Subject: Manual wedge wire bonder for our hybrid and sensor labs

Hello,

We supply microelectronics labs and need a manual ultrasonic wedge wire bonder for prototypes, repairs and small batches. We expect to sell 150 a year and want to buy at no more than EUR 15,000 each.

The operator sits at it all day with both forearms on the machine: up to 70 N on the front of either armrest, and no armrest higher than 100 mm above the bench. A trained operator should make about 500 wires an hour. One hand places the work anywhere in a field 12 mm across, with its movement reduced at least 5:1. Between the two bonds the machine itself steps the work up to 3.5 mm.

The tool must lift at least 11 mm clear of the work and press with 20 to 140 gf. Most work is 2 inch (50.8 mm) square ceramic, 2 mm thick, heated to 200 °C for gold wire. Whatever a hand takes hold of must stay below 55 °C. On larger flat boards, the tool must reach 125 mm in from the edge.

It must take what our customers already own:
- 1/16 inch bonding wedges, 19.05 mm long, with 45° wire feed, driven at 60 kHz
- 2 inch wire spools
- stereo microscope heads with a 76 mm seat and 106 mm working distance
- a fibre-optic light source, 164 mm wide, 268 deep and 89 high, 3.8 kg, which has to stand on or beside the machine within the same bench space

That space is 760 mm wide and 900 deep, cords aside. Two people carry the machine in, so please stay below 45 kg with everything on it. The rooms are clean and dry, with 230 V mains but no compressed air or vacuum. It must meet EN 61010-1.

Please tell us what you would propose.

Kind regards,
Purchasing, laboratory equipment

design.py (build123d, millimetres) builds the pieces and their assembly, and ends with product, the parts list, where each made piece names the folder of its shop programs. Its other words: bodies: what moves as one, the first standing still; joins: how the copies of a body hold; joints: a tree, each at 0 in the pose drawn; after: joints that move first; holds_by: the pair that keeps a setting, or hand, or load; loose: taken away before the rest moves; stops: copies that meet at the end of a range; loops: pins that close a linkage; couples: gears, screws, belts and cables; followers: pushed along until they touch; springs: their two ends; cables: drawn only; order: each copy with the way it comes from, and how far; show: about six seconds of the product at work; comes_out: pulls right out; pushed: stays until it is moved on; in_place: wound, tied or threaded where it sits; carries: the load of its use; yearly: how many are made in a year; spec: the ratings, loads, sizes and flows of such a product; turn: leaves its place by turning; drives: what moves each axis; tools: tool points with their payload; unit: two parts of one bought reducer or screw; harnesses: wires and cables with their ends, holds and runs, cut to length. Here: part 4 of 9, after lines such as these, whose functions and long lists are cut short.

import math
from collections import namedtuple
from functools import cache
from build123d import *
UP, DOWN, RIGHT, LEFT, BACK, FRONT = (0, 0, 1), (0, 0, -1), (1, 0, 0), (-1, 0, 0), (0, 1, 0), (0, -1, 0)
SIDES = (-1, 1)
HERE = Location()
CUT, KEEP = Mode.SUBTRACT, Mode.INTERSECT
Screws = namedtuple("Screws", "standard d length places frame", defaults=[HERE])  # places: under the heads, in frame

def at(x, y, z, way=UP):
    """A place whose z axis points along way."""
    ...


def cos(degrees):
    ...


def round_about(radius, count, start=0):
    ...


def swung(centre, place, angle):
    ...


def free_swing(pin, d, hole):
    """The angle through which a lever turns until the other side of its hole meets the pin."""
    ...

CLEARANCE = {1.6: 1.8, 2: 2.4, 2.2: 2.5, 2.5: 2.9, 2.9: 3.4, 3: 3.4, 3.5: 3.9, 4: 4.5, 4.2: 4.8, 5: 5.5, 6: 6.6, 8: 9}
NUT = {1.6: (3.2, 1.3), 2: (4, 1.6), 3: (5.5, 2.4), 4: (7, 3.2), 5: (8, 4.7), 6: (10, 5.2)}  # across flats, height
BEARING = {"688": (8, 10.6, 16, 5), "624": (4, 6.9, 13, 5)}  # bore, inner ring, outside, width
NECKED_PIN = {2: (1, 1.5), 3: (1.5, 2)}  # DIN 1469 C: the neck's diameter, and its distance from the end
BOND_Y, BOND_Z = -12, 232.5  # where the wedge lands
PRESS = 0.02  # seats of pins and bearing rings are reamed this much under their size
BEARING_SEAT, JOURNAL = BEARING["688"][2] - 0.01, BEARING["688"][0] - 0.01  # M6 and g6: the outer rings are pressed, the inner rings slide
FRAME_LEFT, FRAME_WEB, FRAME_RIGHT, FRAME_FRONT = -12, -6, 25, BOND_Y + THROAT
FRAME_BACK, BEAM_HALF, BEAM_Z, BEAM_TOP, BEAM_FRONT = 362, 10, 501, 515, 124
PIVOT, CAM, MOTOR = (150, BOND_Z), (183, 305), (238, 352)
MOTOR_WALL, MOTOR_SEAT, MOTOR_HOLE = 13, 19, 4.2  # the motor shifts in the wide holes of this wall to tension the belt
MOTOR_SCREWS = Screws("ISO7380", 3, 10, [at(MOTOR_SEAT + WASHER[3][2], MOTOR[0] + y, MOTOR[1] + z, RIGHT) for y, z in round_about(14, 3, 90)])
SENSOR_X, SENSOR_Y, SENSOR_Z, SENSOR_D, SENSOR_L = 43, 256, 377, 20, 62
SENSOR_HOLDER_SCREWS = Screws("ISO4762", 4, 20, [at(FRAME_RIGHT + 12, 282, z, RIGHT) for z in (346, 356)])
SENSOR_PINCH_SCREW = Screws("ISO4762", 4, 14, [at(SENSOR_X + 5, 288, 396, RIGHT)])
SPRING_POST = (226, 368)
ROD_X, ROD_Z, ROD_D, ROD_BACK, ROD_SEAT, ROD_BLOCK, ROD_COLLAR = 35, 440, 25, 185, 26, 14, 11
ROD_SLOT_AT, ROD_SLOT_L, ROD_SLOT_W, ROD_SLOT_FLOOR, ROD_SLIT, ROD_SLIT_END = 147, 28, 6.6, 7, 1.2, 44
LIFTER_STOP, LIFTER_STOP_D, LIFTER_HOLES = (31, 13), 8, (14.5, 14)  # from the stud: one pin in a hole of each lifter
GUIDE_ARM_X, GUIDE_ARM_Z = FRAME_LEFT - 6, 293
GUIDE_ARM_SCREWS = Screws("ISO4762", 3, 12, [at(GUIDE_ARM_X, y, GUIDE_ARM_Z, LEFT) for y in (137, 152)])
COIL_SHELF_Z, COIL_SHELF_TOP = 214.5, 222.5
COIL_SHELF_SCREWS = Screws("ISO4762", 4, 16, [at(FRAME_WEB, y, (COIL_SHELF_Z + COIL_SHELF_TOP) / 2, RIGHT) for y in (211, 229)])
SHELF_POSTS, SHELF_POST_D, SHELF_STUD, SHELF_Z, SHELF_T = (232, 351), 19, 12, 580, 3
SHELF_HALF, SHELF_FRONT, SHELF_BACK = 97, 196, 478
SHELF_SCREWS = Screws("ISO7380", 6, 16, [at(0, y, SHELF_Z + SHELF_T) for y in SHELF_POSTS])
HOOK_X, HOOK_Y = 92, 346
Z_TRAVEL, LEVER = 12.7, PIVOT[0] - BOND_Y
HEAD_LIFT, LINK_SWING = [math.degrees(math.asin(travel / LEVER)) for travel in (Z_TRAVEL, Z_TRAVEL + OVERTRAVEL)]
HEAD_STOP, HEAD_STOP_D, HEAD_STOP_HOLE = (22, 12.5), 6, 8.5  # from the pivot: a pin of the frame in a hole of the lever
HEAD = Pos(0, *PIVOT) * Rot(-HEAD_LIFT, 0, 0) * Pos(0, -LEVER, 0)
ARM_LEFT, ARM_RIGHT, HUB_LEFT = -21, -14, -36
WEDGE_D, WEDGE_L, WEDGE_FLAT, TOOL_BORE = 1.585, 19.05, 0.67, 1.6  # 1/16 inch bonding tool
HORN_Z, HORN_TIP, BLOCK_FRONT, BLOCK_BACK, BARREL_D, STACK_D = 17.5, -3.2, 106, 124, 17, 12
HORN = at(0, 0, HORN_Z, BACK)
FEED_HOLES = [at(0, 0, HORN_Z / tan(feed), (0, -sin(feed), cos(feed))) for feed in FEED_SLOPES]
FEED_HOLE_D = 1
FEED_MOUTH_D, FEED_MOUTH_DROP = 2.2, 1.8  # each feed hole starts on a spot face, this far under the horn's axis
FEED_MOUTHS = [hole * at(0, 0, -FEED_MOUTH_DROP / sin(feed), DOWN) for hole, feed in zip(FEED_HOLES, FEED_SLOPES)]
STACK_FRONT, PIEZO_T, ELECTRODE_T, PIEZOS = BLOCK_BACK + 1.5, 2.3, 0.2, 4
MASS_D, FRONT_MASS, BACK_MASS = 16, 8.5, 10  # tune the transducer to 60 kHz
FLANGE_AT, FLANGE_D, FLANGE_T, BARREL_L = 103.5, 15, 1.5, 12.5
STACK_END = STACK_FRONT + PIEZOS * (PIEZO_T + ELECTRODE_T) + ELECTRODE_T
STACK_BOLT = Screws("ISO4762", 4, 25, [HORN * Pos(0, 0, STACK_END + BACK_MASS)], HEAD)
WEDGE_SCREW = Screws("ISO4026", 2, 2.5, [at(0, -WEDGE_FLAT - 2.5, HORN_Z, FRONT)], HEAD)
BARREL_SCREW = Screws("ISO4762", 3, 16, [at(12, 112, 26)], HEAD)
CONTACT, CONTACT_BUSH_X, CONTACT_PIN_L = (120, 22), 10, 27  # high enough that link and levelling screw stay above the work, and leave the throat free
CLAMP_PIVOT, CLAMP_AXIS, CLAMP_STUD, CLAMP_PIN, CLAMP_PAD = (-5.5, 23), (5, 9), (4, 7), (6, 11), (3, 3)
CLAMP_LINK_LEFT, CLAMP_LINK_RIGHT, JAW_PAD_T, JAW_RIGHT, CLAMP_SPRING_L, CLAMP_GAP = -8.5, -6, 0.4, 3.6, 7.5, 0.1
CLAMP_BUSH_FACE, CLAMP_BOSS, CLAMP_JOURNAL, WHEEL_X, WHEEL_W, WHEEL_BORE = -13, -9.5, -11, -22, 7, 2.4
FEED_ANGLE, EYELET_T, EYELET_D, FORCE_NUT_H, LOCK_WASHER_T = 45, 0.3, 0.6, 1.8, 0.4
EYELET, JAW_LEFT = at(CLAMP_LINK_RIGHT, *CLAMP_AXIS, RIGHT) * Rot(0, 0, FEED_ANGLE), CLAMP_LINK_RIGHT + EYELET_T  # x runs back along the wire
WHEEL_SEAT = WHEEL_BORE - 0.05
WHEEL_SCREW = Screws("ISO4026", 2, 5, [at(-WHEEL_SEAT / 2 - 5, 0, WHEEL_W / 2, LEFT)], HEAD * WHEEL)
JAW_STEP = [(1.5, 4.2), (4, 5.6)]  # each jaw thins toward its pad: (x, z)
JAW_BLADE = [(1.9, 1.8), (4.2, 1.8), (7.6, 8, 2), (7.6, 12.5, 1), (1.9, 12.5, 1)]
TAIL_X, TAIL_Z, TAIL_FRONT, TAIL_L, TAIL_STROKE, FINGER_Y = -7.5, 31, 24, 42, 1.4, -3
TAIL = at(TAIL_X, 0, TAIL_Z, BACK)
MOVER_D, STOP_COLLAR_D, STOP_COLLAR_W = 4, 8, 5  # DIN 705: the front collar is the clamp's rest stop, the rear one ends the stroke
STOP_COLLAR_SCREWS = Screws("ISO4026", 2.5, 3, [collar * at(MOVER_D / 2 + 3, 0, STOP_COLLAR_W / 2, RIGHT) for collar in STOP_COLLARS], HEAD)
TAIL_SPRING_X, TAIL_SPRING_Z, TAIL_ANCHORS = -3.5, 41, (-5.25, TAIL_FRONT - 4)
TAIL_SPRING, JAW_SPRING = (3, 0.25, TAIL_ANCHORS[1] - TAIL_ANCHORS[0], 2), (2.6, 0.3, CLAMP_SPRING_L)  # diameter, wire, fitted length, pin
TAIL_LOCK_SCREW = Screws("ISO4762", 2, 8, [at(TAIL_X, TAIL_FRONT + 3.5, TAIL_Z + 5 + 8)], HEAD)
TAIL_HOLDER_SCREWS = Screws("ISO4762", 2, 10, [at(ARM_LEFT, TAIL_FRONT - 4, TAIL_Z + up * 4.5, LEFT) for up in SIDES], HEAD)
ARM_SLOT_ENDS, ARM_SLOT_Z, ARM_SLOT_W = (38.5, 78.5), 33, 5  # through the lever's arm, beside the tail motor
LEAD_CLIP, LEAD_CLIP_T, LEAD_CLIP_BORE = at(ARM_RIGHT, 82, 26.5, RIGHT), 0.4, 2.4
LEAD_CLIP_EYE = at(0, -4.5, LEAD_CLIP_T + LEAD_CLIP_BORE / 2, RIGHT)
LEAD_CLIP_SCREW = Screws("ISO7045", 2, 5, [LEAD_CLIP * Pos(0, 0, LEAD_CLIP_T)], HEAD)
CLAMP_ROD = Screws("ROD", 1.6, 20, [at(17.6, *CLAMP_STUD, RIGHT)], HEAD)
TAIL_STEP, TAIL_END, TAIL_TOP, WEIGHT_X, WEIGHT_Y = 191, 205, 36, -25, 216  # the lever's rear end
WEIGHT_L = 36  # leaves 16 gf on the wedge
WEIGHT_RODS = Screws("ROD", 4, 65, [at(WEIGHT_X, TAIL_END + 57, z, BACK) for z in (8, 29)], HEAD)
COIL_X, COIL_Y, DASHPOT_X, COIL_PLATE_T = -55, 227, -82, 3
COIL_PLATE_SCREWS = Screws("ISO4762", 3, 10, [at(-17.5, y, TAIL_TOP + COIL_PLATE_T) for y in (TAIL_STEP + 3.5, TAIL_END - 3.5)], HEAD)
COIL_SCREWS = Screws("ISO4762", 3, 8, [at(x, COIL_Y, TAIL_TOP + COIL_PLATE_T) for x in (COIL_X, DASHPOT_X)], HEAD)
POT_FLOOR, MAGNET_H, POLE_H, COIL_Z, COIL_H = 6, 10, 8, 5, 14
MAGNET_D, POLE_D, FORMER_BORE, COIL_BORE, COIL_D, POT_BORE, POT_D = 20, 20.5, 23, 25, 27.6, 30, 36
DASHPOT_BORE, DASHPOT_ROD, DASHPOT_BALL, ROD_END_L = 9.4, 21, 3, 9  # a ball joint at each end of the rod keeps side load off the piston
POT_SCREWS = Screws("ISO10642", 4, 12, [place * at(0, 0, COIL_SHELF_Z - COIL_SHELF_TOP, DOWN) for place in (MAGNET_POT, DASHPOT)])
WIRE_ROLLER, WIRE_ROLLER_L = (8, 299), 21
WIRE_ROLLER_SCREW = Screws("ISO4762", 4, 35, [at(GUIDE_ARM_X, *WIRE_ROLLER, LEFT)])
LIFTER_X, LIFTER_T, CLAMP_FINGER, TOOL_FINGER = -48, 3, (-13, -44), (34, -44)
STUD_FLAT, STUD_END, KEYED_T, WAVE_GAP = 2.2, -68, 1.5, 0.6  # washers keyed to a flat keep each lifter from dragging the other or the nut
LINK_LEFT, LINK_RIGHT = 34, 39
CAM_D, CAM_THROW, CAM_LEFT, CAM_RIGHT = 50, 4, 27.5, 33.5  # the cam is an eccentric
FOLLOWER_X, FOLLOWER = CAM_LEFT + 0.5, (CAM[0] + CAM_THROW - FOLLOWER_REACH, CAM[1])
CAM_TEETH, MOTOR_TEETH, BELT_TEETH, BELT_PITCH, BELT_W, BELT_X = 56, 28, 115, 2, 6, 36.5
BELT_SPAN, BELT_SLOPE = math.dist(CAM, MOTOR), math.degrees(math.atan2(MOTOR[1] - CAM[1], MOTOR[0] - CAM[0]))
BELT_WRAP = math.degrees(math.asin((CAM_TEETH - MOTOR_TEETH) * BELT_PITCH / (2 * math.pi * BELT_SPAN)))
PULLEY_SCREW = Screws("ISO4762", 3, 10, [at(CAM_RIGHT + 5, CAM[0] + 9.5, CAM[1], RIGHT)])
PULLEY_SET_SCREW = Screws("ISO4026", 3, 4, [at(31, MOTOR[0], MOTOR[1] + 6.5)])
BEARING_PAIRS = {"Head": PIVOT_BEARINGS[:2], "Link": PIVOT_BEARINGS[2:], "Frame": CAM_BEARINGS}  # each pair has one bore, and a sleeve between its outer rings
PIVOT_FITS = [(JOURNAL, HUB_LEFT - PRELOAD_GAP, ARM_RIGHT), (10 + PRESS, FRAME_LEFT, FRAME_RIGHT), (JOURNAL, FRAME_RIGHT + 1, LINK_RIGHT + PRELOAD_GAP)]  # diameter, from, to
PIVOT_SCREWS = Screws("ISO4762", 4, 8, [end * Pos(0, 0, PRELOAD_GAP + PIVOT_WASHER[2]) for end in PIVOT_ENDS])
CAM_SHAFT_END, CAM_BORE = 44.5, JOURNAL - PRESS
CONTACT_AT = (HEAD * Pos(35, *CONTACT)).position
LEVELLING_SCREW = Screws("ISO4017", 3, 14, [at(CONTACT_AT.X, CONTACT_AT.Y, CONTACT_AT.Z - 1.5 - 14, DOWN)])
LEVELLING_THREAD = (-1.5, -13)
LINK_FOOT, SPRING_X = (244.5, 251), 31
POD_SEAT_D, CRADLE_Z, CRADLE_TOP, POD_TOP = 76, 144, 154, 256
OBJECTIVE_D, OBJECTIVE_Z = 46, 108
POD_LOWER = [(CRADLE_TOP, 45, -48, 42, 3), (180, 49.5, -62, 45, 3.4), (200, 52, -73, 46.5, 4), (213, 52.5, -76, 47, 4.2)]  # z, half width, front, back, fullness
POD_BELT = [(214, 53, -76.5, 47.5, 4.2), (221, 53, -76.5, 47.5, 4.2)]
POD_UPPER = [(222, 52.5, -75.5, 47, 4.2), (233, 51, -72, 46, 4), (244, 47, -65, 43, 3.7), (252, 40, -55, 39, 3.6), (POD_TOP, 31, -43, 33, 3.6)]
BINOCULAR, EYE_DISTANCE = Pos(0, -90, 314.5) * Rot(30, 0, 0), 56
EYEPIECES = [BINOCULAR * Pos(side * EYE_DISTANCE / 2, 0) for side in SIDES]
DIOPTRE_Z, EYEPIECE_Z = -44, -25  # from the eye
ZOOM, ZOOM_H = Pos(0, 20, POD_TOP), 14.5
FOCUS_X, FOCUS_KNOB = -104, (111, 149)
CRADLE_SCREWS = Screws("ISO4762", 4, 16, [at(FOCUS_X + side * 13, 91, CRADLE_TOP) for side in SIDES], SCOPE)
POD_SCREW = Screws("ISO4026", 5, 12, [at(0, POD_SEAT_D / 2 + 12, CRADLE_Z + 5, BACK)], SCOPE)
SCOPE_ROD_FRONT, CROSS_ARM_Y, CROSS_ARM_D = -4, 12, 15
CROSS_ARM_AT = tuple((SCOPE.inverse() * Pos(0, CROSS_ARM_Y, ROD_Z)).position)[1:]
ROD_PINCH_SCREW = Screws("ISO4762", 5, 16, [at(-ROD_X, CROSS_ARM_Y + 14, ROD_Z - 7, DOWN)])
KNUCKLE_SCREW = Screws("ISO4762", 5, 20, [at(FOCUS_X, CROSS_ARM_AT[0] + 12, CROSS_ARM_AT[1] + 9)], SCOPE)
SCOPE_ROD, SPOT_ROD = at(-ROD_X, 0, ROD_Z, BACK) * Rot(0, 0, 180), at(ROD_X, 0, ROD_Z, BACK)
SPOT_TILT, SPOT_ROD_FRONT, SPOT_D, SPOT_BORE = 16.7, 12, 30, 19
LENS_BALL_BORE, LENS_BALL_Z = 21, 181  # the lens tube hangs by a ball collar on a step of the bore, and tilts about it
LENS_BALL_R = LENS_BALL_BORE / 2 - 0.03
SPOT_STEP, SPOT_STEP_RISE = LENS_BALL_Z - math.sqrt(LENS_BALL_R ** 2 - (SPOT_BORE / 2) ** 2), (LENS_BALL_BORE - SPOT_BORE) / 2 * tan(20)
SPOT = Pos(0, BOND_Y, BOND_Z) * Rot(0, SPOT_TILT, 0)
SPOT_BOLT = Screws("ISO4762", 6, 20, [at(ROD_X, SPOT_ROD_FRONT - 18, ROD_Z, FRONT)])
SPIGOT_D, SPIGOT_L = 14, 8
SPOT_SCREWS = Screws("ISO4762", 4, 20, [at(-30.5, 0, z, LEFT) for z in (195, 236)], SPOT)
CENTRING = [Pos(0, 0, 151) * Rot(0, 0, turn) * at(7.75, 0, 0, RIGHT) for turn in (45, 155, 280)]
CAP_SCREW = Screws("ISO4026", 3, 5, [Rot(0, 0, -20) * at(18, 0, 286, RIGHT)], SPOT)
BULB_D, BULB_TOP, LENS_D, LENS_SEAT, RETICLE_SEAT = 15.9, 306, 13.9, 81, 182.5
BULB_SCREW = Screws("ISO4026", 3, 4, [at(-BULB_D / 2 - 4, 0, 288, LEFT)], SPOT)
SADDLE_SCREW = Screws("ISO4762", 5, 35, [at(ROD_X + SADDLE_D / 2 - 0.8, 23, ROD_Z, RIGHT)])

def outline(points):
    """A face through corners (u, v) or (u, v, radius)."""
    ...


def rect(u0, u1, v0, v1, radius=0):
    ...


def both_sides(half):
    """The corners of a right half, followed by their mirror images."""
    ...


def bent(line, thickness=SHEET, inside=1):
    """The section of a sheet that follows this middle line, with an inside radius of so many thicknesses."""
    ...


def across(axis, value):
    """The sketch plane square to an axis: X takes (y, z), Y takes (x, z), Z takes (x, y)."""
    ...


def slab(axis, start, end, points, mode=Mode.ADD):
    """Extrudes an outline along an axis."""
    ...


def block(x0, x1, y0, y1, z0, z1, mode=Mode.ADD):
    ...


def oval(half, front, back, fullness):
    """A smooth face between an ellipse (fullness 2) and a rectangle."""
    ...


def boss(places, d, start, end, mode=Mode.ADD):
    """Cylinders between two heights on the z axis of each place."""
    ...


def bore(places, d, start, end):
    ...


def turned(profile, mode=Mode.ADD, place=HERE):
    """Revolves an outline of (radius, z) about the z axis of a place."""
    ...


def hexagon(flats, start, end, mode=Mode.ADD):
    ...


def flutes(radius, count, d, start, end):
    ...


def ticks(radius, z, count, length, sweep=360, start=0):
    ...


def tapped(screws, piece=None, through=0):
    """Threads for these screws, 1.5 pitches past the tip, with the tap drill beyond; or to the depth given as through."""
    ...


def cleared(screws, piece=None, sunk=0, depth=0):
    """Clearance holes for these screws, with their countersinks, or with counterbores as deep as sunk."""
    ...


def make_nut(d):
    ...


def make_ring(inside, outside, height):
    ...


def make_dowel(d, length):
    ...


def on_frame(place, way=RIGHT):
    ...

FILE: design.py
def support_rod(front):
    """Along z, which points to the rear; x points away from the frame. The slot lets it slide under its screw."""
    with BuildPart() as rod:
        boss(HERE, ROD_D, front, ROD_BACK)
        chamfer(rod.edges().filter_by(GeomType.CIRCLE), 0.8)
        with BuildSketch(across("X", -ROD_D)), Locations((0, ROD_SLOT_AT)):
            SlotCenterToCenter(ROD_SLOT_L, ROD_SLOT_W, 90)
        extrude(amount=2 * ROD_D, mode=CUT)
        with BuildSketch(across("X", ROD_SLOT_FLOOR)), Locations((0, ROD_SLOT_AT)):
            SlotCenterToCenter(ROD_SLOT_L, 12, 90)
        extrude(amount=ROD_D, mode=CUT)
    return rod.part


@cache
def make_shelf_post():
    height = SHELF_Z - BEAM_TOP
    with BuildPart() as post:
        turned([(0, -SHELF_STUD), (3.1, -SHELF_STUD), (4, 0.9 - SHELF_STUD), (4, -2.5), (3.1, -2.5), (3.1, 0), (SHELF_POST_D / 2, 0), (SHELF_POST_D / 2, height), (0, height)])
        for side in SIDES:
            block(-10, 10, side * 8.5, side * 10, 0, 9, CUT)
        tapped(SHELF_SCREWS._replace(places=SHELF_SCREWS.places[:1]), Pos(0, SHELF_POSTS[0], BEAM_TOP))
    return post.part


def make_shelf():
    with BuildPart() as shelf:
        slab("Z", SHELF_Z, SHELF_Z + SHELF_T, both_sides([(SHELF_HALF - 8, SHELF_FRONT, 12), (SHELF_HALF, HOOK_Y - 20), (SHELF_HALF, SHELF_BACK, 4)]))
        bore([Pos(side * HOOK_X, HOOK_Y, SHELF_Z) for side in SIDES], CLEARANCE[4], 0, SHELF_T)
        cleared(SHELF_SCREWS)
    return shelf.part


# ======== Z drive

def make_pivot_shaft():
    (journal, left, _), (tight, *_), (_, step, right) = PIVOT_FITS
    with BuildPart() as shaft:
        turned([(0, left), (journal / 2 - 0.3, left), (journal / 2, left + 0.3), (journal / 2, ARM_RIGHT), (5.25, ARM_RIGHT), (5.25, ARM_RIGHT + 1), (7, ARM_RIGHT + 1), (7, FRAME_LEFT),
                (tight / 2, FRAME_LEFT, 0.6), (tight / 2, FRAME_RIGHT), (4.8, step), (journal / 2, step), (journal / 2, right - 0.3), (journal / 2 - 0.3, right), (0, right)])
        tapped(PIVOT_SCREWS, on_frame(PIVOT))
    return shaft.part


def make_bearing_sleeve(pair):
    (left, right), (_, _, outside, width) = BEARING_PAIRS[pair], BEARING["688"]
    with BuildPart() as sleeve:
        turned(rect(7, (outside - 0.1) / 2, width, right.position.X - left.position.X))
    return sleeve.part


def make_height_link():
    """Upright lever between cam and head: follower halfway up, spring and position sensor on top, levelling screw in its foot."""
    (y, z), (low, high), toe = PIVOT, LINK_FOOT, CONTACT_AT.Y - 4.5
    with BuildPart() as link:
        slab("X", LINK_LEFT, LINK_RIGHT, [(y - 8, z), (y + 8, z), (y + 8, 288, 20), (y + 11, 298, 10), (y + 11, 312, 10), (y + 5, 326, 20), (y + 5, SENSOR_Z + 6, 4),
                                          (y - 5, SENSOR_Z + 6, 4), (y - 8, 310, 20)])
        slab("X", LINK_LEFT - 3, LINK_RIGHT, [(toe, low), (FRAME_FRONT, low, 6), (y - 8, z - 7), (y + 8, z), (y + 8, high), (toe, high)])
        boss(on_frame(PIVOT), 22, FRAME_RIGHT + 1, LINK_RIGHT)
        boss(on_frame(FOLLOWER), 6.8, LINK_LEFT - 1, LINK_LEFT)
        bore(on_frame(PIVOT), BEARING_SEAT, FRAME_RIGHT, LINK_RIGHT)
        bore(on_frame(FOLLOWER), 4.2, 30, LINK_RIGHT)
        bore(on_frame((y, SPRING_POST[1])), 3 - PRESS, LINK_LEFT, LINK_RIGHT)
        bore(on_frame((y, SENSOR_Z)), 3, LINK_LEFT, LINK_RIGHT)
        tapped(LEVELLING_SCREW, through=20)
    return link.part


def make_levelling_screw():
    """Its gold-plated tip and the contact pin are the touchdown switch."""
    end, tip = LEVELLING_THREAD[1], -LEVELLING_SCREW.length
    with BuildPart() as screw:
        turned([(0, 0), (1.5, 0), (1.5, end), (1.1, end - 0.4), (1.1, tip), (0, tip)])
        hexagon(NUT[3][0], 0, 2)
    return screw.part


def make_cam_shaft():
    with BuildPart() as shaft:
        turned([(0, FRAME_LEFT - 2), (5.2, FRAME_LEFT - 2), (5.2, FRAME_LEFT), (JOURNAL / 2, FRAME_LEFT), (JOURNAL / 2, CAM_SHAFT_END - 0.5),
                (JOURNAL / 2 - 0.5, CAM_SHAFT_END), (0, CAM_SHAFT_END)])
    return shaft.part


def make_height_cam():
    with BuildPart() as cam:
        boss(Pos(CAM_THROW, 0), CAM_D, CAM_LEFT, CAM_RIGHT)
        bore(HERE, CAM_BORE, CAM_LEFT, CAM_RIGHT)
        tapped(PULLEY_SCREW, on_frame(CAM), through=12)
    return cam.part


def make_cam_spacer():
    return make_ring(8.1, 10.5, CAM_LEFT - FRAME_RIGHT)


def belt_radius(teeth):
    return teeth * BELT_PITCH / (2 * math.pi)


def pulley_rim(teeth, phase):
    radius = belt_radius(teeth) - 0.254
    boss(HERE, 2 * radius, BELT_X - 0.5, BELT_X + BELT_W + 0.5)
    bore([Pos(x, y) for x, y in round_about(radius - 0.1, teeth, phase)], 1.4, BELT_X - 0.5, BELT_X + BELT_W + 0.5)


def make_cam_pulley():
    with BuildPart() as pulley:
        pulley_rim(CAM_TEETH, BELT_SLOPE + 180)
        boss(HERE, 30, CAM_RIGHT, BELT_X)
        bore(HERE, 8.02, 30, 50)
        cleared(PULLEY_SCREW, on_frame(CAM), sunk=6)
    return pulley.part


def make_motor_pulley():
    with BuildPart() as pulley:
        pulley_rim(MOTOR_TEETH, BELT_SLOPE + 180 / MOTOR_TEETH)
        boss(HERE, 13, 27, BELT_X + BELT_W + 3)
        for z in (BELT_X - 1.3, BELT_X + BELT_W + 0.5):
            boss(HERE, 19, z, z + 0.8)
        bore(HERE, 6.02, 20, 50)
        tapped(PULLEY_SET_SCREW, on_frame(MOTOR), through=5)
    return pulley.part

def make_belt():
    """About the cam pulley's axis, with the motor on +x."""
    big, small, wrap = belt_radius(CAM_TEETH), belt_radius(MOTOR_TEETH), math.radians(BELT_WRAP)
    first, run, last = big * (math.pi / 2 + wrap), BELT_SPAN * math.cos(wrap), small * (math.pi / 2 - wrap)
    half = first + run + last

    def spot(s, out):
        if not 0 <= s <= half:
            x, y = spot(-s if s < 0 else 2 * half - s, out)
            return x, -y
        if s < first:
            return -(big + out) * math.cos(s / big), (big + out) * math.sin(s / big)
        if s < first + run:
            return (big + out) * math.sin(wrap) + (s - first) * math.cos(wrap), (big + out) * math.cos(wrap) - (s - first) * math.sin(wrap)
        return BELT_SPAN + (small + out) * math.cos((half - s) / small), (small + out) * math.sin((half - s) / small)

    tooth = [(-0.62, -0.25), (-0.3, -0.9), (0.3, -0.9), (0.62, -0.25)]
    with BuildPart() as belt:
        with BuildSketch():
            with BuildLine():
                ThreePointArc(spot(-first, 0.4), spot(0, 0.4), spot(first, 0.4))
                ThreePointArc(spot(first + run, 0.4), spot(half, 0.4), spot(-first - run, 0.4))
                for side in SIDES:
                    Line(spot(side * first, 0.4), spot(side * (first + run), 0.4))
            make_face()
            add(outline([spot(2 * half * k / BELT_TEETH + s, out) for k in range(BELT_TEETH) for s, out in tooth]), mode=CUT)
        extrude(amount=BELT_W, dir=UP)
    return belt.part


def make_z_motor():
    with BuildPart() as motor:
        turned([(0, -78), (13, -78, 2), (13, -60), (16, -60), (16, -12), (17.5, -12), (17.5, MOTOR_WALL), (8.95, MOTOR_WALL), (8.95, MOTOR_WALL + 3), (0, MOTOR_WALL + 3)])
        bore(HERE, 6.06, -5, 20)
        tapped(MOTOR_SCREWS, on_frame(MOTOR), through=11)
    return motor.part


def make_z_motor_shaft():
    with BuildPart() as shaft:
        boss(HERE, 6, -4.9, 44)
        block(-3, 3, 2.5, 3, 24, 44, CUT)
    return shaft.part


def make_sensor_holder():
    with BuildPart() as holder:
        slab("Y", 275, 297, [(FRAME_RIGHT, 340), (FRAME_RIGHT + 12, 340), (FRAME_RIGHT + 12, 362, 2.5), (SENSOR_X + 14, 362, 13), (SENSOR_X + 14, 390, 6),
                             (SENSOR_X + 5, 390, 2.5), (SENSOR_X + 5, 400, 1), (SENSOR_X - 10, 400, 1), (FRAME_RIGHT, 385, 5)])
        bore(at(SENSOR_X, 275, SENSOR_Z, BACK), SENSOR_D, 0, 22)
        block(SENSOR_X - 1.6, SENSOR_X - 0.4, 275, 297, SENSOR_Z, 401, CUT)
        cleared(SENSOR_HOLDER_SCREWS)
        tapped(SENSOR_PINCH_SCREW, through=20)
        cleared(SENSOR_PINCH_SCREW, depth=6)
    return holder.part


def make_sensor():
    with BuildPart() as sensor:
        turned([(2.6, 0), (SENSOR_D / 2, 0, 0.8), (SENSOR_D / 2, SENSOR_L - 14), (6, SENSOR_L - 12), (6, SENSOR_L + 4), (2, SENSOR_L + 4), (2, SENSOR_L + 25),
                (3.8, SENSOR_L + 25), (3.8, SENSOR_L + 28, 1.5), (0, SENSOR_L + 28), (0, SENSOR_L - 16), (2.6, SENSOR_L - 16)])
        hexagon(7, SENSOR_L + 4, SENSOR_L + 7)
    return sensor.part


def make_sensor_core():
    with BuildPart() as core:
        boss(HERE, 3, PIVOT[0] + 14 - SENSOR_Y, 20)
        boss(HERE, 4.9, 18, 38)
    return core.part


def make_core_end():
    """The sensor's spring keeps the rear of its slot against the link's pin."""
    with BuildPart() as end:
        block(-3.8, 3.8, -4, 4, -15.5, 6)
        boss(HERE, 6.5, 6, 22)
        slab("X", -4, 4, rect(-2.6, 2.6, -13.6, 2, 2), CUT)
        tapped(Screws("ROD", 3, 8, [Pos(0, 0, 22)]))
    return end.part


def make_core_pin():
    with BuildPart() as pin:
        turned([(0, -4.5), (1.5, -4.5), (1.5, 0), (2, 0), (2, 8), (3.5, 8), (3.5, 11, 0.4), (0, 11)])
        hexagon(2, 9, 11, CUT)
    return pin.part


@cache
def make_necked_pin(d, length):
    """A grooved pin with a neck for a spring's loop. The neck lies at z = 0, the driven end below."""
    neck, head = NECKED_PIN[d]
    foot, half = head - length, d / 6 + 0.1
    with BuildPart() as pin:
        turned([(0, foot), (0.4 * d, foot), (d / 2 + 0.015, foot + 0.1 * d), (d / 2 + 0.015, foot + length / 2), (d / 2, foot + length / 2), (d / 2, -half), (neck / 2, -half, 0.9 * half),
                (neck / 2, half, 0.9 * half), (d / 2, half), (d / 2, head, 0.15 * d), (0, head)])
        flutes(d / 2, 3, 0.15 * d, foot, foot + length / 2)
    return pin.part


def hook_reach(spring):
    """How far the middle of a hook's wire lies beyond the axis of its pin."""
    _, wire, _, pin = spring
    return (NECKED_PIN[pin][0] + wire) / 2 + 0.05


def make_hooked_spring(spring):
    """A tension spring whose hooks lie in the necks of two pins along y."""
    d, wire, between_pins, _ = spring
    length, loop = between_pins + 2 * hook_reach(spring), (d - wire) / 2
    with BuildPart() as coil:
        turned(rect(d / 2 - wire, d / 2, 2 * loop, length - 2 * loop))
        for z, way in ((loop, 1), (length - loop, -1)):
            turned(rect(d / 2 - wire, d / 2, -wire / 2, wire / 2), place=at(0, 0, z, BACK))
            block(-loop, loop, -wire / 2, wire / 2, z + way * loop, z + way * (loop + wire))
    return coil.part


# ======== Bond head

def make_head_lever():
    """The rocker: arm for the wire clamp, block for the transducer, hub, and tail for weights and force coil."""
    hub = on_frame((LEVER, 0))
    with BuildPart() as lever:
        slab("X", ARM_LEFT, ARM_RIGHT, [(-12.5, 16, 6), (-12.5, 28, 6), (2, 33, 10), (20, 40, 10), (BLOCK_BACK, 40), (BLOCK_BACK, 24, 3), (TAIL_STEP, 24, 3), (TAIL_STEP, TAIL_TOP),
                                        (TAIL_END, TAIL_TOP), (TAIL_END, 2), (LEVER + 12, 2, 2), (LEVER + 12, -0.5), (LEVER - 12, -0.5), (LEVER - 12, 2, 2),
                                        (BLOCK_BACK, 2, 3), (BLOCK_BACK - 6, 5), (BLOCK_FRONT, 5), (BLOCK_FRONT, 20, 4), (10, 20, 10), (0, 16, 10)])
        block(ARM_RIGHT, 17, BLOCK_FRONT, BLOCK_BACK, 5, 40)
        block(-31, ARM_RIGHT, TAIL_STEP, TAIL_END, 2, TAIL_TOP)
        boss(hub, 24, HUB_LEFT, ARM_RIGHT)
        slab("Y", BLOCK_FRONT, BLOCK_BACK, [(8, 26), (18, 26), (18, 41), (1, 41), (8, 34)], CUT)
        bore(hub, BEARING_SEAT, HUB_LEFT, ARM_RIGHT)
        bore(HORN, BARREL_D, BLOCK_FRONT, BLOCK_BACK)
        block(0, 18, BLOCK_FRONT, BLOCK_BACK, HORN_Z - 0.5, HORN_Z + 0.5, CUT)
        bore(TAIL, 3, BLOCK_FRONT, BLOCK_BACK)
        bore(on_frame(CONTACT), 5, CONTACT_BUSH_X, 17)
        bore(on_frame(CLAMP_PIVOT), 6, ARM_LEFT, ARM_RIGHT)
        bore(on_frame((10, 27)), 4, ARM_LEFT, ARM_RIGHT)
        bore(swung((LEVER, 0), HEAD_STOP, HEAD_LIFT - LINK_SWING / 2) * on_frame((0, 0)), HEAD_STOP_HOLE, ARM_LEFT, ARM_RIGHT)
        with BuildSketch(Plane.YZ.offset(ARM_LEFT)):
            SlotCenterPoint((sum(ARM_SLOT_ENDS) / 2, ARM_SLOT_Z), (ARM_SLOT_ENDS[1], ARM_SLOT_Z), ARM_SLOT_W)
        extrude(amount=ARM_RIGHT - ARM_LEFT, mode=CUT)
        tapped(LEAD_CLIP_SCREW, through=8)
        tapped(BARREL_SCREW, through=22)
        cleared(BARREL_SCREW, depth=8.5)
        cleared(TAIL_HOLDER_SCREWS)
        tapped(WEIGHT_RODS)
        tapped(COIL_PLATE_SCREWS)
    return lever.part


def make_horn():
    """Two waves long at 60 kHz: the wedge sits at an antinode, flange and stack at nodes. z runs rearward from the wedge, y downward."""
    shank, flange, mass = STACK_D / 2, FLANGE_D / 2, STACK_FRONT - FRONT_MASS
    with BuildPart() as horn:
        turned([(0, HORN_TIP), (1.9, HORN_TIP, 0.3), (4.3, 84, 2), (shank, 86), (shank, FLANGE_AT), (flange, FLANGE_AT), (flange, FLANGE_AT + FLANGE_T),
                (shank, FLANGE_AT + FLANGE_T), (shank, mass), (MASS_D / 2, mass), (MASS_D / 2, STACK_FRONT), (0, STACK_FRONT)])
        bore(at(0, 0, 0, BACK), TOOL_BORE, -4, 4)  # for the 1/16 inch bonding tool
        bore(FEED_HOLES, FEED_HOLE_D, -9, 9)
        bore(FEED_MOUTHS, FEED_MOUTH_D, 0, 5)
        tapped(WEDGE_SCREW, HEAD * HORN, through=3.2)
        tapped(STACK_BOLT, HEAD * HORN)
    return horn.part


def make_horn_barrel():
    """Welded to the horn's flange, it is all that the lever clamps."""
    return make_ring(FLANGE_D + 0.03, BARREL_D, BARREL_L)


def make_wedge():
    with BuildPart() as wedge:
        boss(HERE, WEDGE_D, 0, WEDGE_L)
        slab("X", -1, 1, [(-0.15, 0), (0.25, 0), (1, 3), (1, WEDGE_L), (-WEDGE_FLAT, WEDGE_L), (-WEDGE_FLAT, 3.5)], KEEP)
        slab("Y", -1, 1, both_sides([(0.1, 0), (1, 5), (1, WEDGE_L)]), KEEP)
    return wedge.part


@cache
def make_electrode():
    with BuildPart() as electrode:
        boss(HERE, STACK_D, 0, ELECTRODE_T)
        block(0, 9, -1, 1, 0, ELECTRODE_T)
        bore(HERE, 5.2, 0, ELECTRODE_T)
    return electrode.part


def make_stack_sleeve():
    return make_ring(4.1, 5.1, STACK_END - STACK_FRONT - 0.1)


def make_back_mass():
    return make_ring(4.2, MASS_D, BACK_MASS)


def make_contact_bush():
    """Insulates the contact pin from the head."""
    with BuildPart() as bush:
        turned([(0, 0), (2.52, 0), (2.52, 7), (3.2, 7), (3.2, 8), (1.475, 8), (1.475, 1.5), (1.4, 1.5), (1.4, 0.8), (0, 0.8)])
    return bush.part


def make_clamp_bush():
    with BuildPart() as bush:
        turned([(1.5, ARM_LEFT - 0.5), (3.01, ARM_LEFT - 0.5), (3.01, ARM_RIGHT), (4.5, ARM_RIGHT), (4.5, CLAMP_BUSH_FACE), (1.5, CLAMP_BUSH_FACE)])
    return bush.part


def make_clamp_axle():
    """Its wheel screws it through the bush, which sets the jaws sideways; a spring keeps the clamp link against its head."""
    with BuildPart() as axle:
        turned([(0, WHEEL_X - WHEEL_W), (WHEEL_SEAT / 2, WHEEL_X - WHEEL_W), (WHEEL_SEAT / 2, WHEEL_X), (1.5, WHEEL_X + 0.35), (1.5, CLAMP_JOURNAL), (1.98, CLAMP_JOURNAL),
                (1.98, CLAMP_LINK_RIGHT), (0, CLAMP_LINK_RIGHT)])
        hexagon(5.5, CLAMP_LINK_RIGHT, -4.2)
    return axle.part


def make_alignment_wheel():
    with BuildPart() as wheel:
        turned([(0, 0), (6.9, 0), (7.5, 0.6), (7.5, WHEEL_W - 0.6), (6.9, WHEEL_W), (0, WHEEL_W)])  # knurled
        bore(HERE, WHEEL_BORE, 0, WHEEL_W)
        tapped(WHEEL_SCREW._replace(length=8))
    return wheel.part


def make_clamp_link():
    with BuildPart() as link:
        slab("X", CLAMP_LINK_LEFT, CLAMP_LINK_RIGHT, [(-7.5, TAIL_SPRING_Z + 2.3, 2), (FINGER_Y, TAIL_SPRING_Z + 2.3, 2), (FINGER_Y, 26.5, 2), (10.9, 8.2, 4), (4.2, 3.1, 4),
                                                      (-10, 22.5, 4), (-7.5, 30, 4)])
        boss(on_frame(CLAMP_PIVOT), 7, CLAMP_BOSS, CLAMP_LINK_RIGHT)
        bore(on_frame(CLAMP_PIVOT), 4, -12, 0)
        bore(on_frame(CLAMP_AXIS), 5.1, -12, 0)
        bore(on_frame((TAIL_ANCHORS[0], TAIL_SPRING_Z)), TAIL_SPRING[3], -12, 0)
    return link.part


def make_clamp_solenoid():
    with BuildPart() as solenoid:
        turned([(0, -39), (4, -39, 0.5), (4, -36), (3.7, -35.8), (4, -35.6), (4, -10.5), (3.4, -10.5), (3.4, CLAMP_LINK_LEFT), (2.5, CLAMP_LINK_LEFT), (2.5, -3.2),
                (0.53, -3.2), (0.53, -14), (1.55, -14), (1.55, -30), (0, -30)])
    return solenoid.part


def make_clamp_plunger():
    with BuildPart() as plunger:
        turned([(0, -29.9), (1.5, -29.9), (1.5, -14 - CLAMP_GAP), (0.5, -14 - CLAMP_GAP), (0.5, JAW_RIGHT - 1), (0, JAW_RIGHT - 1)])
    return plunger.part


def make_fixed_jaw():
    thin = -JAW_STEP[0][0]
    with BuildPart() as jaw:
        slab("X", thin, -JAW_PAD_T, JAW_BLADE)
        boss(on_frame(CLAMP_AXIS), 7.5, JAW_LEFT, thin)
        bore(on_frame(CLAMP_AXIS), 5, JAW_LEFT, -3.1)  # M5 x 0.5, for the solenoid's nose
        bore(on_frame(CLAMP_AXIS), 4.5, JAW_LEFT, -2.3)
        for place, d in ((CLAMP_AXIS, 1.1), (CLAMP_PIN, 1)):
            bore(on_frame(place), d, -3.1, 0)
        tapped(CLAMP_ROD, through=25)
    return jaw.part


def make_wire_eyelet():
    """Clamped between link and fixed jaw, it keeps the wire on the sapphire pads while they are open."""
    y, eye = EYELET.inverse().position.Y, -CLAMP_LINK_RIGHT
    with BuildPart() as eyelet:
        boss(HERE, 8.4, 0, EYELET_T)
        slab("Y", y - 1.1, y + 1.1, bent([(0, EYELET_T / 2), (4.5, EYELET_T / 2), (4.5, eye + 1.2)], EYELET_T))
        bore(HERE, 5.1, 0, EYELET_T)
        bore(at(4, y, eye, RIGHT), EYELET_D, 0, 1)
    return eyelet.part


def make_moving_jaw():
    (thin, low), (thick, high) = JAW_STEP
    with BuildPart() as jaw:
        slab("X", JAW_PAD_T, JAW_RIGHT, JAW_BLADE)
        slab("Y", 0, 9, [(thin, 1), (thin, low, 1.5), (thick, high), (thick, 1)], CUT)
        for place, d in ((CLAMP_AXIS, 1), (CLAMP_STUD, 1.9), (CLAMP_PIN, 1.05)):
            bore(on_frame(place), d, 0, 4)
    return jaw.part


@cache
def make_force_nut():
    with BuildPart() as nut:
        turned([(0.8, 0), (2.1, 0), (2.3, 0.2), (2.3, FORCE_NUT_H - 0.2), (2.1, FORCE_NUT_H), (0.8, FORCE_NUT_H)])  # knurled
    return nut.part


def make_lead_clip():
    with BuildPart() as clip:
        boss(LEAD_CLIP_EYE, LEAD_CLIP_BORE + 2 * LEAD_CLIP_T, -3, 3)
        block(-3, 3, LEAD_CLIP_EYE.position.Y, 2.5, 0, LEAD_CLIP_T)
        bore(LEAD_CLIP_EYE * Pos(0, 0.05), LEAD_CLIP_BORE, -3, 3)
        bore(HERE, CLEARANCE[2], 0, LEAD_CLIP_T)
    return clip.part


def make_tail_holder():
    with BuildPart() as holder:
        slab("Y", TAIL_FRONT, TAIL_FRONT + 7, [(ARM_RIGHT, 24.5), (-1, 24.5, 4), (-1, 39, 3), (ARM_RIGHT, 39)])
        block(ARM_RIGHT, -10.2, TAIL_FRONT - 8, TAIL_FRONT, 24.5, TAIL_SPRING_Z + 2.5)
        bore(TAIL, 10, TAIL_FRONT, TAIL_FRONT + 7)
        bore(TAIL, STOP_COLLAR_D + 0.6, TAIL_FRONT - 8, TAIL_FRONT)
        bore(on_frame((TAIL_ANCHORS[1], TAIL_SPRING_Z)), TAIL_SPRING[3] + 0.01, ARM_RIGHT, 0)
        tapped(TAIL_HOLDER_SCREWS, through=12)
        tapped(TAIL_LOCK_SCREW, through=9)
    return holder.part


def make_tail_motor():
    with BuildPart() as motor:
        turned([(2.03, TAIL_FRONT), (5, TAIL_FRONT, 0.5), (5, TAIL_FRONT + TAIL_L, 0.5), (2.03, TAIL_FRONT + TAIL_L)])
    return motor.part


@cache
def make_stop_collar():
    with BuildPart() as collar:
        turned([(MOVER_D / 2 + 0.01, 0), (STOP_COLLAR_D / 2, 0, 0.3), (STOP_COLLAR_D / 2, STOP_COLLAR_W, 0.3), (MOVER_D / 2 + 0.01, STOP_COLLAR_W)])
        bore(at(0, 0, STOP_COLLAR_W / 2, RIGHT), STOP_COLLAR_SCREWS.d, 0, STOP_COLLAR_D)
    return collar.part


@cache
def make_counterweight():
    with BuildPart() as weight:
        turned([(2, 0), (9.5, 0), (10, 0.5), (10, WEIGHT_L - 0.5), (9.5, WEIGHT_L), (2.25, WEIGHT_L), (2.25, 10), (2, 10)])
    return weight.part


def make_coil_plate():
    with BuildPart() as plate:
        slab("Z", TAIL_TOP, TAIL_TOP + COIL_PLATE_T, [(ARM_RIGHT + 0.5, TAIL_STEP - 1.5, 2), (ARM_RIGHT + 0.5, TAIL_END + 1.5, 2), (-42, TAIL_END + 1.5, 5), (-42, COIL_Y + 9, 5), (DASHPOT_X - 5, COIL_Y + 9, 4),
                                                      (DASHPOT_X - 5, COIL_Y - 6, 4), (-48, TAIL_STEP - 1.5, 5)])
        cleared(COIL_PLATE_SCREWS)
        cleared(COIL_SCREWS)
    return plate.part


def make_coil_former():
    inside, seat, rim = FORMER_BORE / 2, COIL_BORE / 2 - 0.03, COIL_D / 2 + 0.1
    with BuildPart() as former:
        turned([(inside, COIL_Z - 1), (seat, COIL_Z - 1), (seat, COIL_Z + COIL_H), (rim, COIL_Z + COIL_H), (rim, 22), (seat, 23.5), (5, 26), (5, TAIL_TOP), (1.5, TAIL_TOP), (1.5, 22), (inside, 22)])
    return former.part


def make_force_coil():
    return make_ring(COIL_BORE, COIL_D, COIL_H)


def make_magnet_pot():
    top = POT_FLOOR + MAGNET_H + POLE_H
    with BuildPart() as pot:
        turned([(2, 0), (POT_D / 2, 0), (POT_D / 2, top), (POT_BORE / 2, top), (POT_BORE / 2, POT_FLOOR), (2, POT_FLOOR)])
    return pot.part


def make_pole_piece():
    return make_ring(0, POLE_D, POLE_H)


def make_dashpot():
    with BuildPart() as dashpot:
        turned([(2, 0), (7, 0), (7, 6), (6, 6), (6, 21), (DASHPOT_BORE / 2, 21), (DASHPOT_BORE / 2, 5.5), (0, 5.5), (0, 4.8), (2, 4.8)])
        boss(at(0, 0, 3, BACK), 4, 5, 12)  # needle valve
    return dashpot.part


def make_dashpot_piston():
    """Ground to its glass, so that the air leaves by the needle valve."""
    with BuildPart() as piston:
        turned([(0, -3.5), (DASHPOT_BORE / 2 - 0.005, -3.5), (DASHPOT_BORE / 2 - 0.005, 3.5), (2.5, 3.5), (1, 0.5), (0, 0.5)])
        Sphere(DASHPOT_BALL / 2 + 0.01, mode=CUT)
    return piston.part


def make_dashpot_rod():
    with BuildPart() as rod:
        boss(HERE, 1.2, 0, DASHPOT_ROD)
        with Locations((0, 0, 0), (0, 0, DASHPOT_ROD)):
            Sphere(DASHPOT_BALL / 2)
    return rod.part


def make_dashpot_rod_end():
    with BuildPart() as end:
        turned([(0, -0.9), (2.5, -0.9), (2.5, ROD_END_L), (1.5, ROD_END_L), (1.5, 3), (0, 3)])
        Sphere(DASHPOT_BALL / 2 + 0.01, mode=CUT)
    return end.part


def make_coil_shelf():
    with BuildPart() as shelf:
        slab("Z", COIL_SHELF_Z, COIL_SHELF_TOP, [(FRAME_LEFT, 197), (FRAME_LEFT, 235), (DASHPOT_X - 9, 235, 6), (DASHPOT_X - 9, 197, 6)])
        tapped(COIL_SHELF_SCREWS)
        cleared(POT_SCREWS)
    return shelf.part


def make_guide_arm():
    with BuildPart() as arm:
        slab("X", GUIDE_ARM_X, FRAME_LEFT, [(0, GUIDE_ARM_Z - 3, 3), (20, GUIDE_ARM_Z - 4.5), (158, GUIDE_ARM_Z - 4.5, 2), (158, GUIDE_ARM_Z + 4.5, 2),
                                               (20, GUIDE_ARM_Z + 4.5, 6), (13, WIRE_ROLLER[1] + 6, 4), (0, WIRE_ROLLER[1] + 6, 5)])
        cleared(GUIDE_ARM_SCREWS)
        cleared(WIRE_ROLLER_SCREW)
    return arm.part


def make_wire_roller():
    """Leads the wire from the large spool down to the horn, or takes a half-inch spool."""
    with BuildPart() as roller:
        turned([(2.1, 0), (8.5, 0), (8.5, 2), (7.5, 2), (7.5, WIRE_ROLLER_L, 1), (2.1, WIRE_ROLLER_L)])
    return roller.part


def make_lifter_stud():
    with BuildPart() as stud:
        turned([(0, -1), (2.3, -1), (3, -1.7), (3, FRAME_LEFT + 2), (2.3, FRAME_LEFT + 2), (2.3, FRAME_LEFT), (5, FRAME_LEFT), (5, LIFTER_X), (3, LIFTER_X), (3, STUD_END + 0.7),
                (2.3, STUD_END), (0, STUD_END)])
        for side in SIDES:
            block(-5, 5, side * 4, side * 5, FRAME_LEFT - 18, FRAME_LEFT - 9, CUT)
        block(-3, 3, STUD_FLAT, 3, STUD_END, LIFTER_X - LIFTER_T, CUT)
    return stud.part


@cache
def make_lifter_washer():
    with BuildPart() as washer:
        with BuildSketch():
            Circle(7)
            Circle(3.1, mode=CUT)
            with Locations((0, STUD_FLAT + 1.1)):
                Rectangle(6, 2)
        extrude(amount=KEYED_T)
    return washer.part


def lifter(finger, d, arm, hole):
    """A handle, about its stud, with an arm for its finger and an eye round the stop pin, which takes the hand's force at both ends."""
    eye = Rot(0, 0, free_swing(LIFTER_STOP, LIFTER_STOP_D, hole) / 2) * Pos(*LIFTER_STOP)
    with BuildPart() as lever:
        slab("Z", 0, LIFTER_T, [(-70, -17, 3), (-68, -25, 3), (-10, -8, 2), *arm, (41, 5, 10), (41, 27, 10), (20, 27, 10), (4, 8, 4), (-5, 7, 4)])
        bore(HERE, 6.2, 0, LIFTER_T)
        bore(Pos(eye.position * cos(eye.orientation.Z)), hole, 0, LIFTER_T)
        bore(Pos(*finger), d - PRESS, 0, LIFTER_T)
    return lever.part


def make_clamp_lifter():
    return lifter(CLAMP_FINGER, 3, [(-18, -48, 3), (-9, -49, 3), (4, -8, 3)], LIFTER_HOLES[0])


def make_tool_lifter():
    return lifter(TOOL_FINGER, 4, [(0, -10, 3), (33, -52, 4), (42, -45, 4), (19, -3, 3)], LIFTER_HOLES[1])


def make_lock_nut():
    with BuildPart() as nut:
        add(make_nut(6))
        turned([(3, 5), (4.7, 5), (4.7, 7, 0.8), (3, 7)])
    return nut.part


# ======== Microscope

def make_scope_rod():
    with BuildPart() as rod:
        add(support_rod(SCOPE_ROD_FRONT))
        bore(at(0, 0, CROSS_ARM_Y, RIGHT), CROSS_ARM_D, -15, 15)
        block(-15, 15, -ROD_SLIT / 2, ROD_SLIT / 2, SCOPE_ROD_FRONT, ROD_SLIT_END, CUT)
        tapped(ROD_PINCH_SCREW, SCOPE_ROD, through=20)
        cleared(ROD_PINCH_SCREW, SCOPE_ROD, sunk=8, depth=7)
    return rod.part


def make_cross_arm():
    return make_dowel(CROSS_ARM_D, 100)


def make_focus_body():
    """With the slit knuckle that grips the cross arm."""
    y, z = CROSS_ARM_AT
    with BuildPart() as body:
        slab("Z", 105, 165, [(FOCUS_X - 27, 106), (FOCUS_X + 27, 106), (FOCUS_X + 27, 130, 6), (FOCUS_X + 17, 138, 4), (FOCUS_X - 17, 138, 4), (FOCUS_X - 27, 130, 6)])
        slab("X", FOCUS_X - 15, FOCUS_X + 15, [(136, z - 16), (y + 18, z - 16, 4), (y + 18, z + 10, 5), (136, z + 20)])
        boss(on_frame(FOCUS_KNOB), 18, FOCUS_X - 33, FOCUS_X - 22)
        slab("Z", 100, 170, [(FOCUS_X + x, v) for x, v in both_sides([(15.05, 105), (19.05, 113.05), (7, 113.05), (7, 118)])], CUT)
        bore(on_frame(FOCUS_KNOB), 6.05, FOCUS_X - 33, FOCUS_X - 15)
        bore(on_frame(CROSS_ARM_AT), CROSS_ARM_D, -130, -80)
        block(-130, -80, y, y + 20, z - 0.6, z + 0.6, CUT)
        tapped(KNUCKLE_SCREW, through=26)
        cleared(KNUCKLE_SCREW, sunk=8, depth=9)
    return body.part


def make_focus_slide():
    with BuildPart() as slide:
        slab("Z", 105, 165, [(FOCUS_X + x, y) for x, y in both_sides([(20, 101), (20, 105.5), (15.2, 105.5), (18.95, 113), (6, 113), (6, 117)])])
        block(FOCUS_X - 20, FOCUS_X + 20, 84, 102, CRADLE_Z - 10, CRADLE_Z)
        tapped(CRADLE_SCREWS, through=20)
    return slide.part


def make_focus_knob():
    with BuildPart() as knob:
        turned([(0, -13.8), (3, -13.8), (3, 0), (11, 0), (11, 3), (25.5, 3, 2), (25.5, 21, 4), (0, 21)])
        flutes(26.2, 30, 2.6, 2, 22)
    return knob.part


def make_cradle():
    with BuildPart() as cradle:
        slab("Z", CRADLE_Z, CRADLE_TOP, [(-45, -22, 30), (-20, -50, 12), (20, -50, 12), (45, -22, 30), (45, 52, 40), (-30, 52, 20), (-80, 100.5, 4),
                                         (FOCUS_X - 26, 100.5, 2), (FOCUS_X - 26, 92, 4), (-45, 5, 20)])
        bore(HERE, POD_SEAT_D + 0.1, CRADLE_Z, CRADLE_TOP)  # 76 mm stereo pod ring
        cleared(CRADLE_SCREWS)
        tapped(POD_SCREW, through=13)
    return cradle.part


def make_pod():
    """Two housings meet on a belt; the prism turrets of both eyepieces stand on one raised bridge."""
    def sections(rows, inset=0):
        return [across("Z", z) * oval(half - inset, front + inset, back - inset, fullness) for z, half, front, back, fullness in rows]

    with BuildPart() as pod:
        for rows in (POD_UPPER, POD_BELT, POD_LOWER):
            loft(sections(rows))
        extrude(Pos(0, 0, -2) * sections(POD_BELT, 2)[0], 11, UP)
        turned([(0, -36), (28.5, -36), (24, 0.5, 1.5), (0, 0.5)], place=ZOOM)
        turned([(0, OBJECTIVE_Z), (OBJECTIVE_D / 2, OBJECTIVE_Z), (OBJECTIVE_D / 2, 104), (29, 104, 1), (29, 118), (POD_SEAT_D / 2, 124, 3), (POD_SEAT_D / 2, CRADLE_TOP), (0, CRADLE_TOP)])
        with BuildPart() as bridge:
            with BuildSketch(Plane(BINOCULAR).offset(-92)):
                SlotCenterToCenter(EYE_DISTANCE, 41)
            extrude(amount=22)
            fillet(bridge.faces().sort_by(Axis.Z.located(BINOCULAR))[-1].edges(), 1.5)
        for place in EYEPIECES:
            turned([(0, -71), (18.8, -71), (18.5, -64, 1), (17.2, -64), (17, -57, 1), (15, -56), (15, DIOPTRE_Z), (0, DIOPTRE_Z)], place=place)
        bore(ZOOM, 8.05, -10, 1)
    return pod.part


def make_name_plate():
    with BuildPart() as plate:
        slab("Z", POD_TOP, POD_TOP + 0.5, rect(-26, 26, -30, -10, 2))
    return plate.part


@cache
def make_dioptre_ring():
    with BuildPart() as ring:
        turned([(0, DIOPTRE_Z), (16.3, DIOPTRE_Z, 0.8), (16.3, -35), (15.6, -34.5), (16.3, -34), (16.3, EYEPIECE_Z, 1), (0, EYEPIECE_Z)])
    return ring.part


@cache
def make_eyepiece():
    with BuildPart() as eyepiece:
        turned([(0, EYEPIECE_Z), (14, EYEPIECE_Z), (14, -7), (13.3, -6), (13.3, 0, 1.5), (10, 0), (8.5, -3), (0, -3)])
    return eyepiece.part


def make_zoom_dial():
    with BuildPart() as dial:
        turned([(4.1, 0.5), (22, 0.5), (22, 1), (4.1, 1)])
        ticks(19.5, 1, 8, 3, 240, 150)
    return dial.part


def make_zoom_knob():
    with BuildPart() as knob:
        turned([(0, -9.9), (4, -9.9), (4, 1.1), (16, 1.1), (15, ZOOM_H, 1), (0, ZOOM_H)])
        flutes(15.8, 24, 1.6, 8, 15)
    return knob.part


# ======== Target spotlight

def make_spot_rod():
    with BuildPart() as rod:
        add(support_rod(SPOT_ROD_FRONT))
        boss(HERE, SPIGOT_D - 0.05, SPOT_ROD_FRONT - SPIGOT_L, SPOT_ROD_FRONT)
        tapped(SPOT_BOLT, SPOT_ROD)
        cleared(SADDLE_SCREW, SPOT_ROD)
    return rod.part


def make_spot_block():
    with BuildPart() as holder:
        slab("Y", -10, SPOT_ROD_FRONT - BOND_Y, [(-37, 188, 2), (-12, 188), (-12, 248), (-37, 248, 2)])
        bore(HERE, SPOT_D, 180, 250)
        bore(SPOT.inverse() * SPOT_ROD, SPIGOT_D, SPOT_ROD_FRONT - SPIGOT_L - 0.5, SPOT_ROD_FRONT)
        cleared(SPOT_BOLT, SPOT, sunk=17)
        cleared(SPOT_SCREWS, sunk=8)
    return holder.part

def make_spot_body():
    r, grooves = SPOT_D / 2, (163, 166, 169)
    with BuildPart() as body:
        turned([(SPOT_BORE / 2, 143), (r, 143, 2), *[p for z in grooves for p in ((r, z), (r - 0.5, z), (r - 0.5, z + 1), (r, z + 1))], (r, 249), (24.5, 249, 1), (24.5, 274),
                (23, 275), (23, 280, 2.5), (18.5, 280), (18.5, 292, 1.5), (13.05, 292), (13.05, 262), (LENS_BALL_BORE / 2, 262), (LENS_BALL_BORE / 2, SPOT_STEP + SPOT_STEP_RISE),
                (SPOT_BORE / 2, SPOT_STEP)])
        tapped(SPOT_SCREWS, through=23)
        tapped(CAP_SCREW, through=6)
        bore(CENTRING, 4, 0, 9)
        bore(Rot(0, 0, 40) * at(0, 0, 207, RIGHT), 3, 0, r + 1)  # vent
    return body.part


def make_spot_cap():
    with BuildPart() as cap:
        turned([(8, 276), (13, 276), (13, 322), (8.5, 327), (3.5, 327), (3.5, 322), (8, 322)])
        tapped(BULB_SCREW, through=5)
    return cap.part


def make_spot_bulb():
    with BuildPart() as bulb:
        turned([(0, 268), (5.5, 268, 5), (5.5, 284), (BULB_D / 2, 284), (BULB_D / 2, BULB_TOP), (0, BULB_TOP)])
    return bulb.part


def make_spot_socket():
    with BuildPart() as socket:
        turned([(0, -12), (3.5, -12), (3.5, 0), (4.5, 0), (4.5, 1.5), (1.25, 1.5), (1.25, -9), (0, -9)])
    return socket.part


def make_spot_plug():
    with BuildPart() as plug:
        turned([(0, -8.5), (1.25, -8.5), (1.25, 1.5), (3.8, 1.5), (3.8, 9, 1), (0, 9)])
    return plug.part


def make_lens_tube():
    with BuildPart() as tube:
        with Locations((0, 0, LENS_BALL_Z)):
            Sphere(LENS_BALL_R)
        boss(HERE, LENS_BALL_BORE, 75, 184, KEEP)
        turned([(0, 75), (9, 75, 0.5), (9, 104), (8.3, 106), (8.3, 142), (7.75, 143), (7.75, LENS_BALL_Z), (0, LENS_BALL_Z)])
        turned([(0, 75), (7, 75), (7, LENS_SEAT), (6, LENS_SEAT), (6, RETICLE_SEAT), (7, RETICLE_SEAT), (7, 184), (0, 184)], CUT)
    return tube.part


BALL_PLUNGER_D = 4  # thread, M
BALL_PLUNGER_L = 9  # body length, without the nose
BALL_PLUNGER_NOSE = 2.5  # ball diameter
BALL_PLUNGER_S = 0.8  # stroke; the nose stands out as far
BALL_PLUNGER_SLOT = 0.6  # screwdriver slot's width; 0 with a hexagon socket
BALL_PLUNGER_HEX = 0  # hexagon socket across flats; 0 with a slot
BALL_PLUNGER_DEEP = 0.7  # depth of the slot or socket
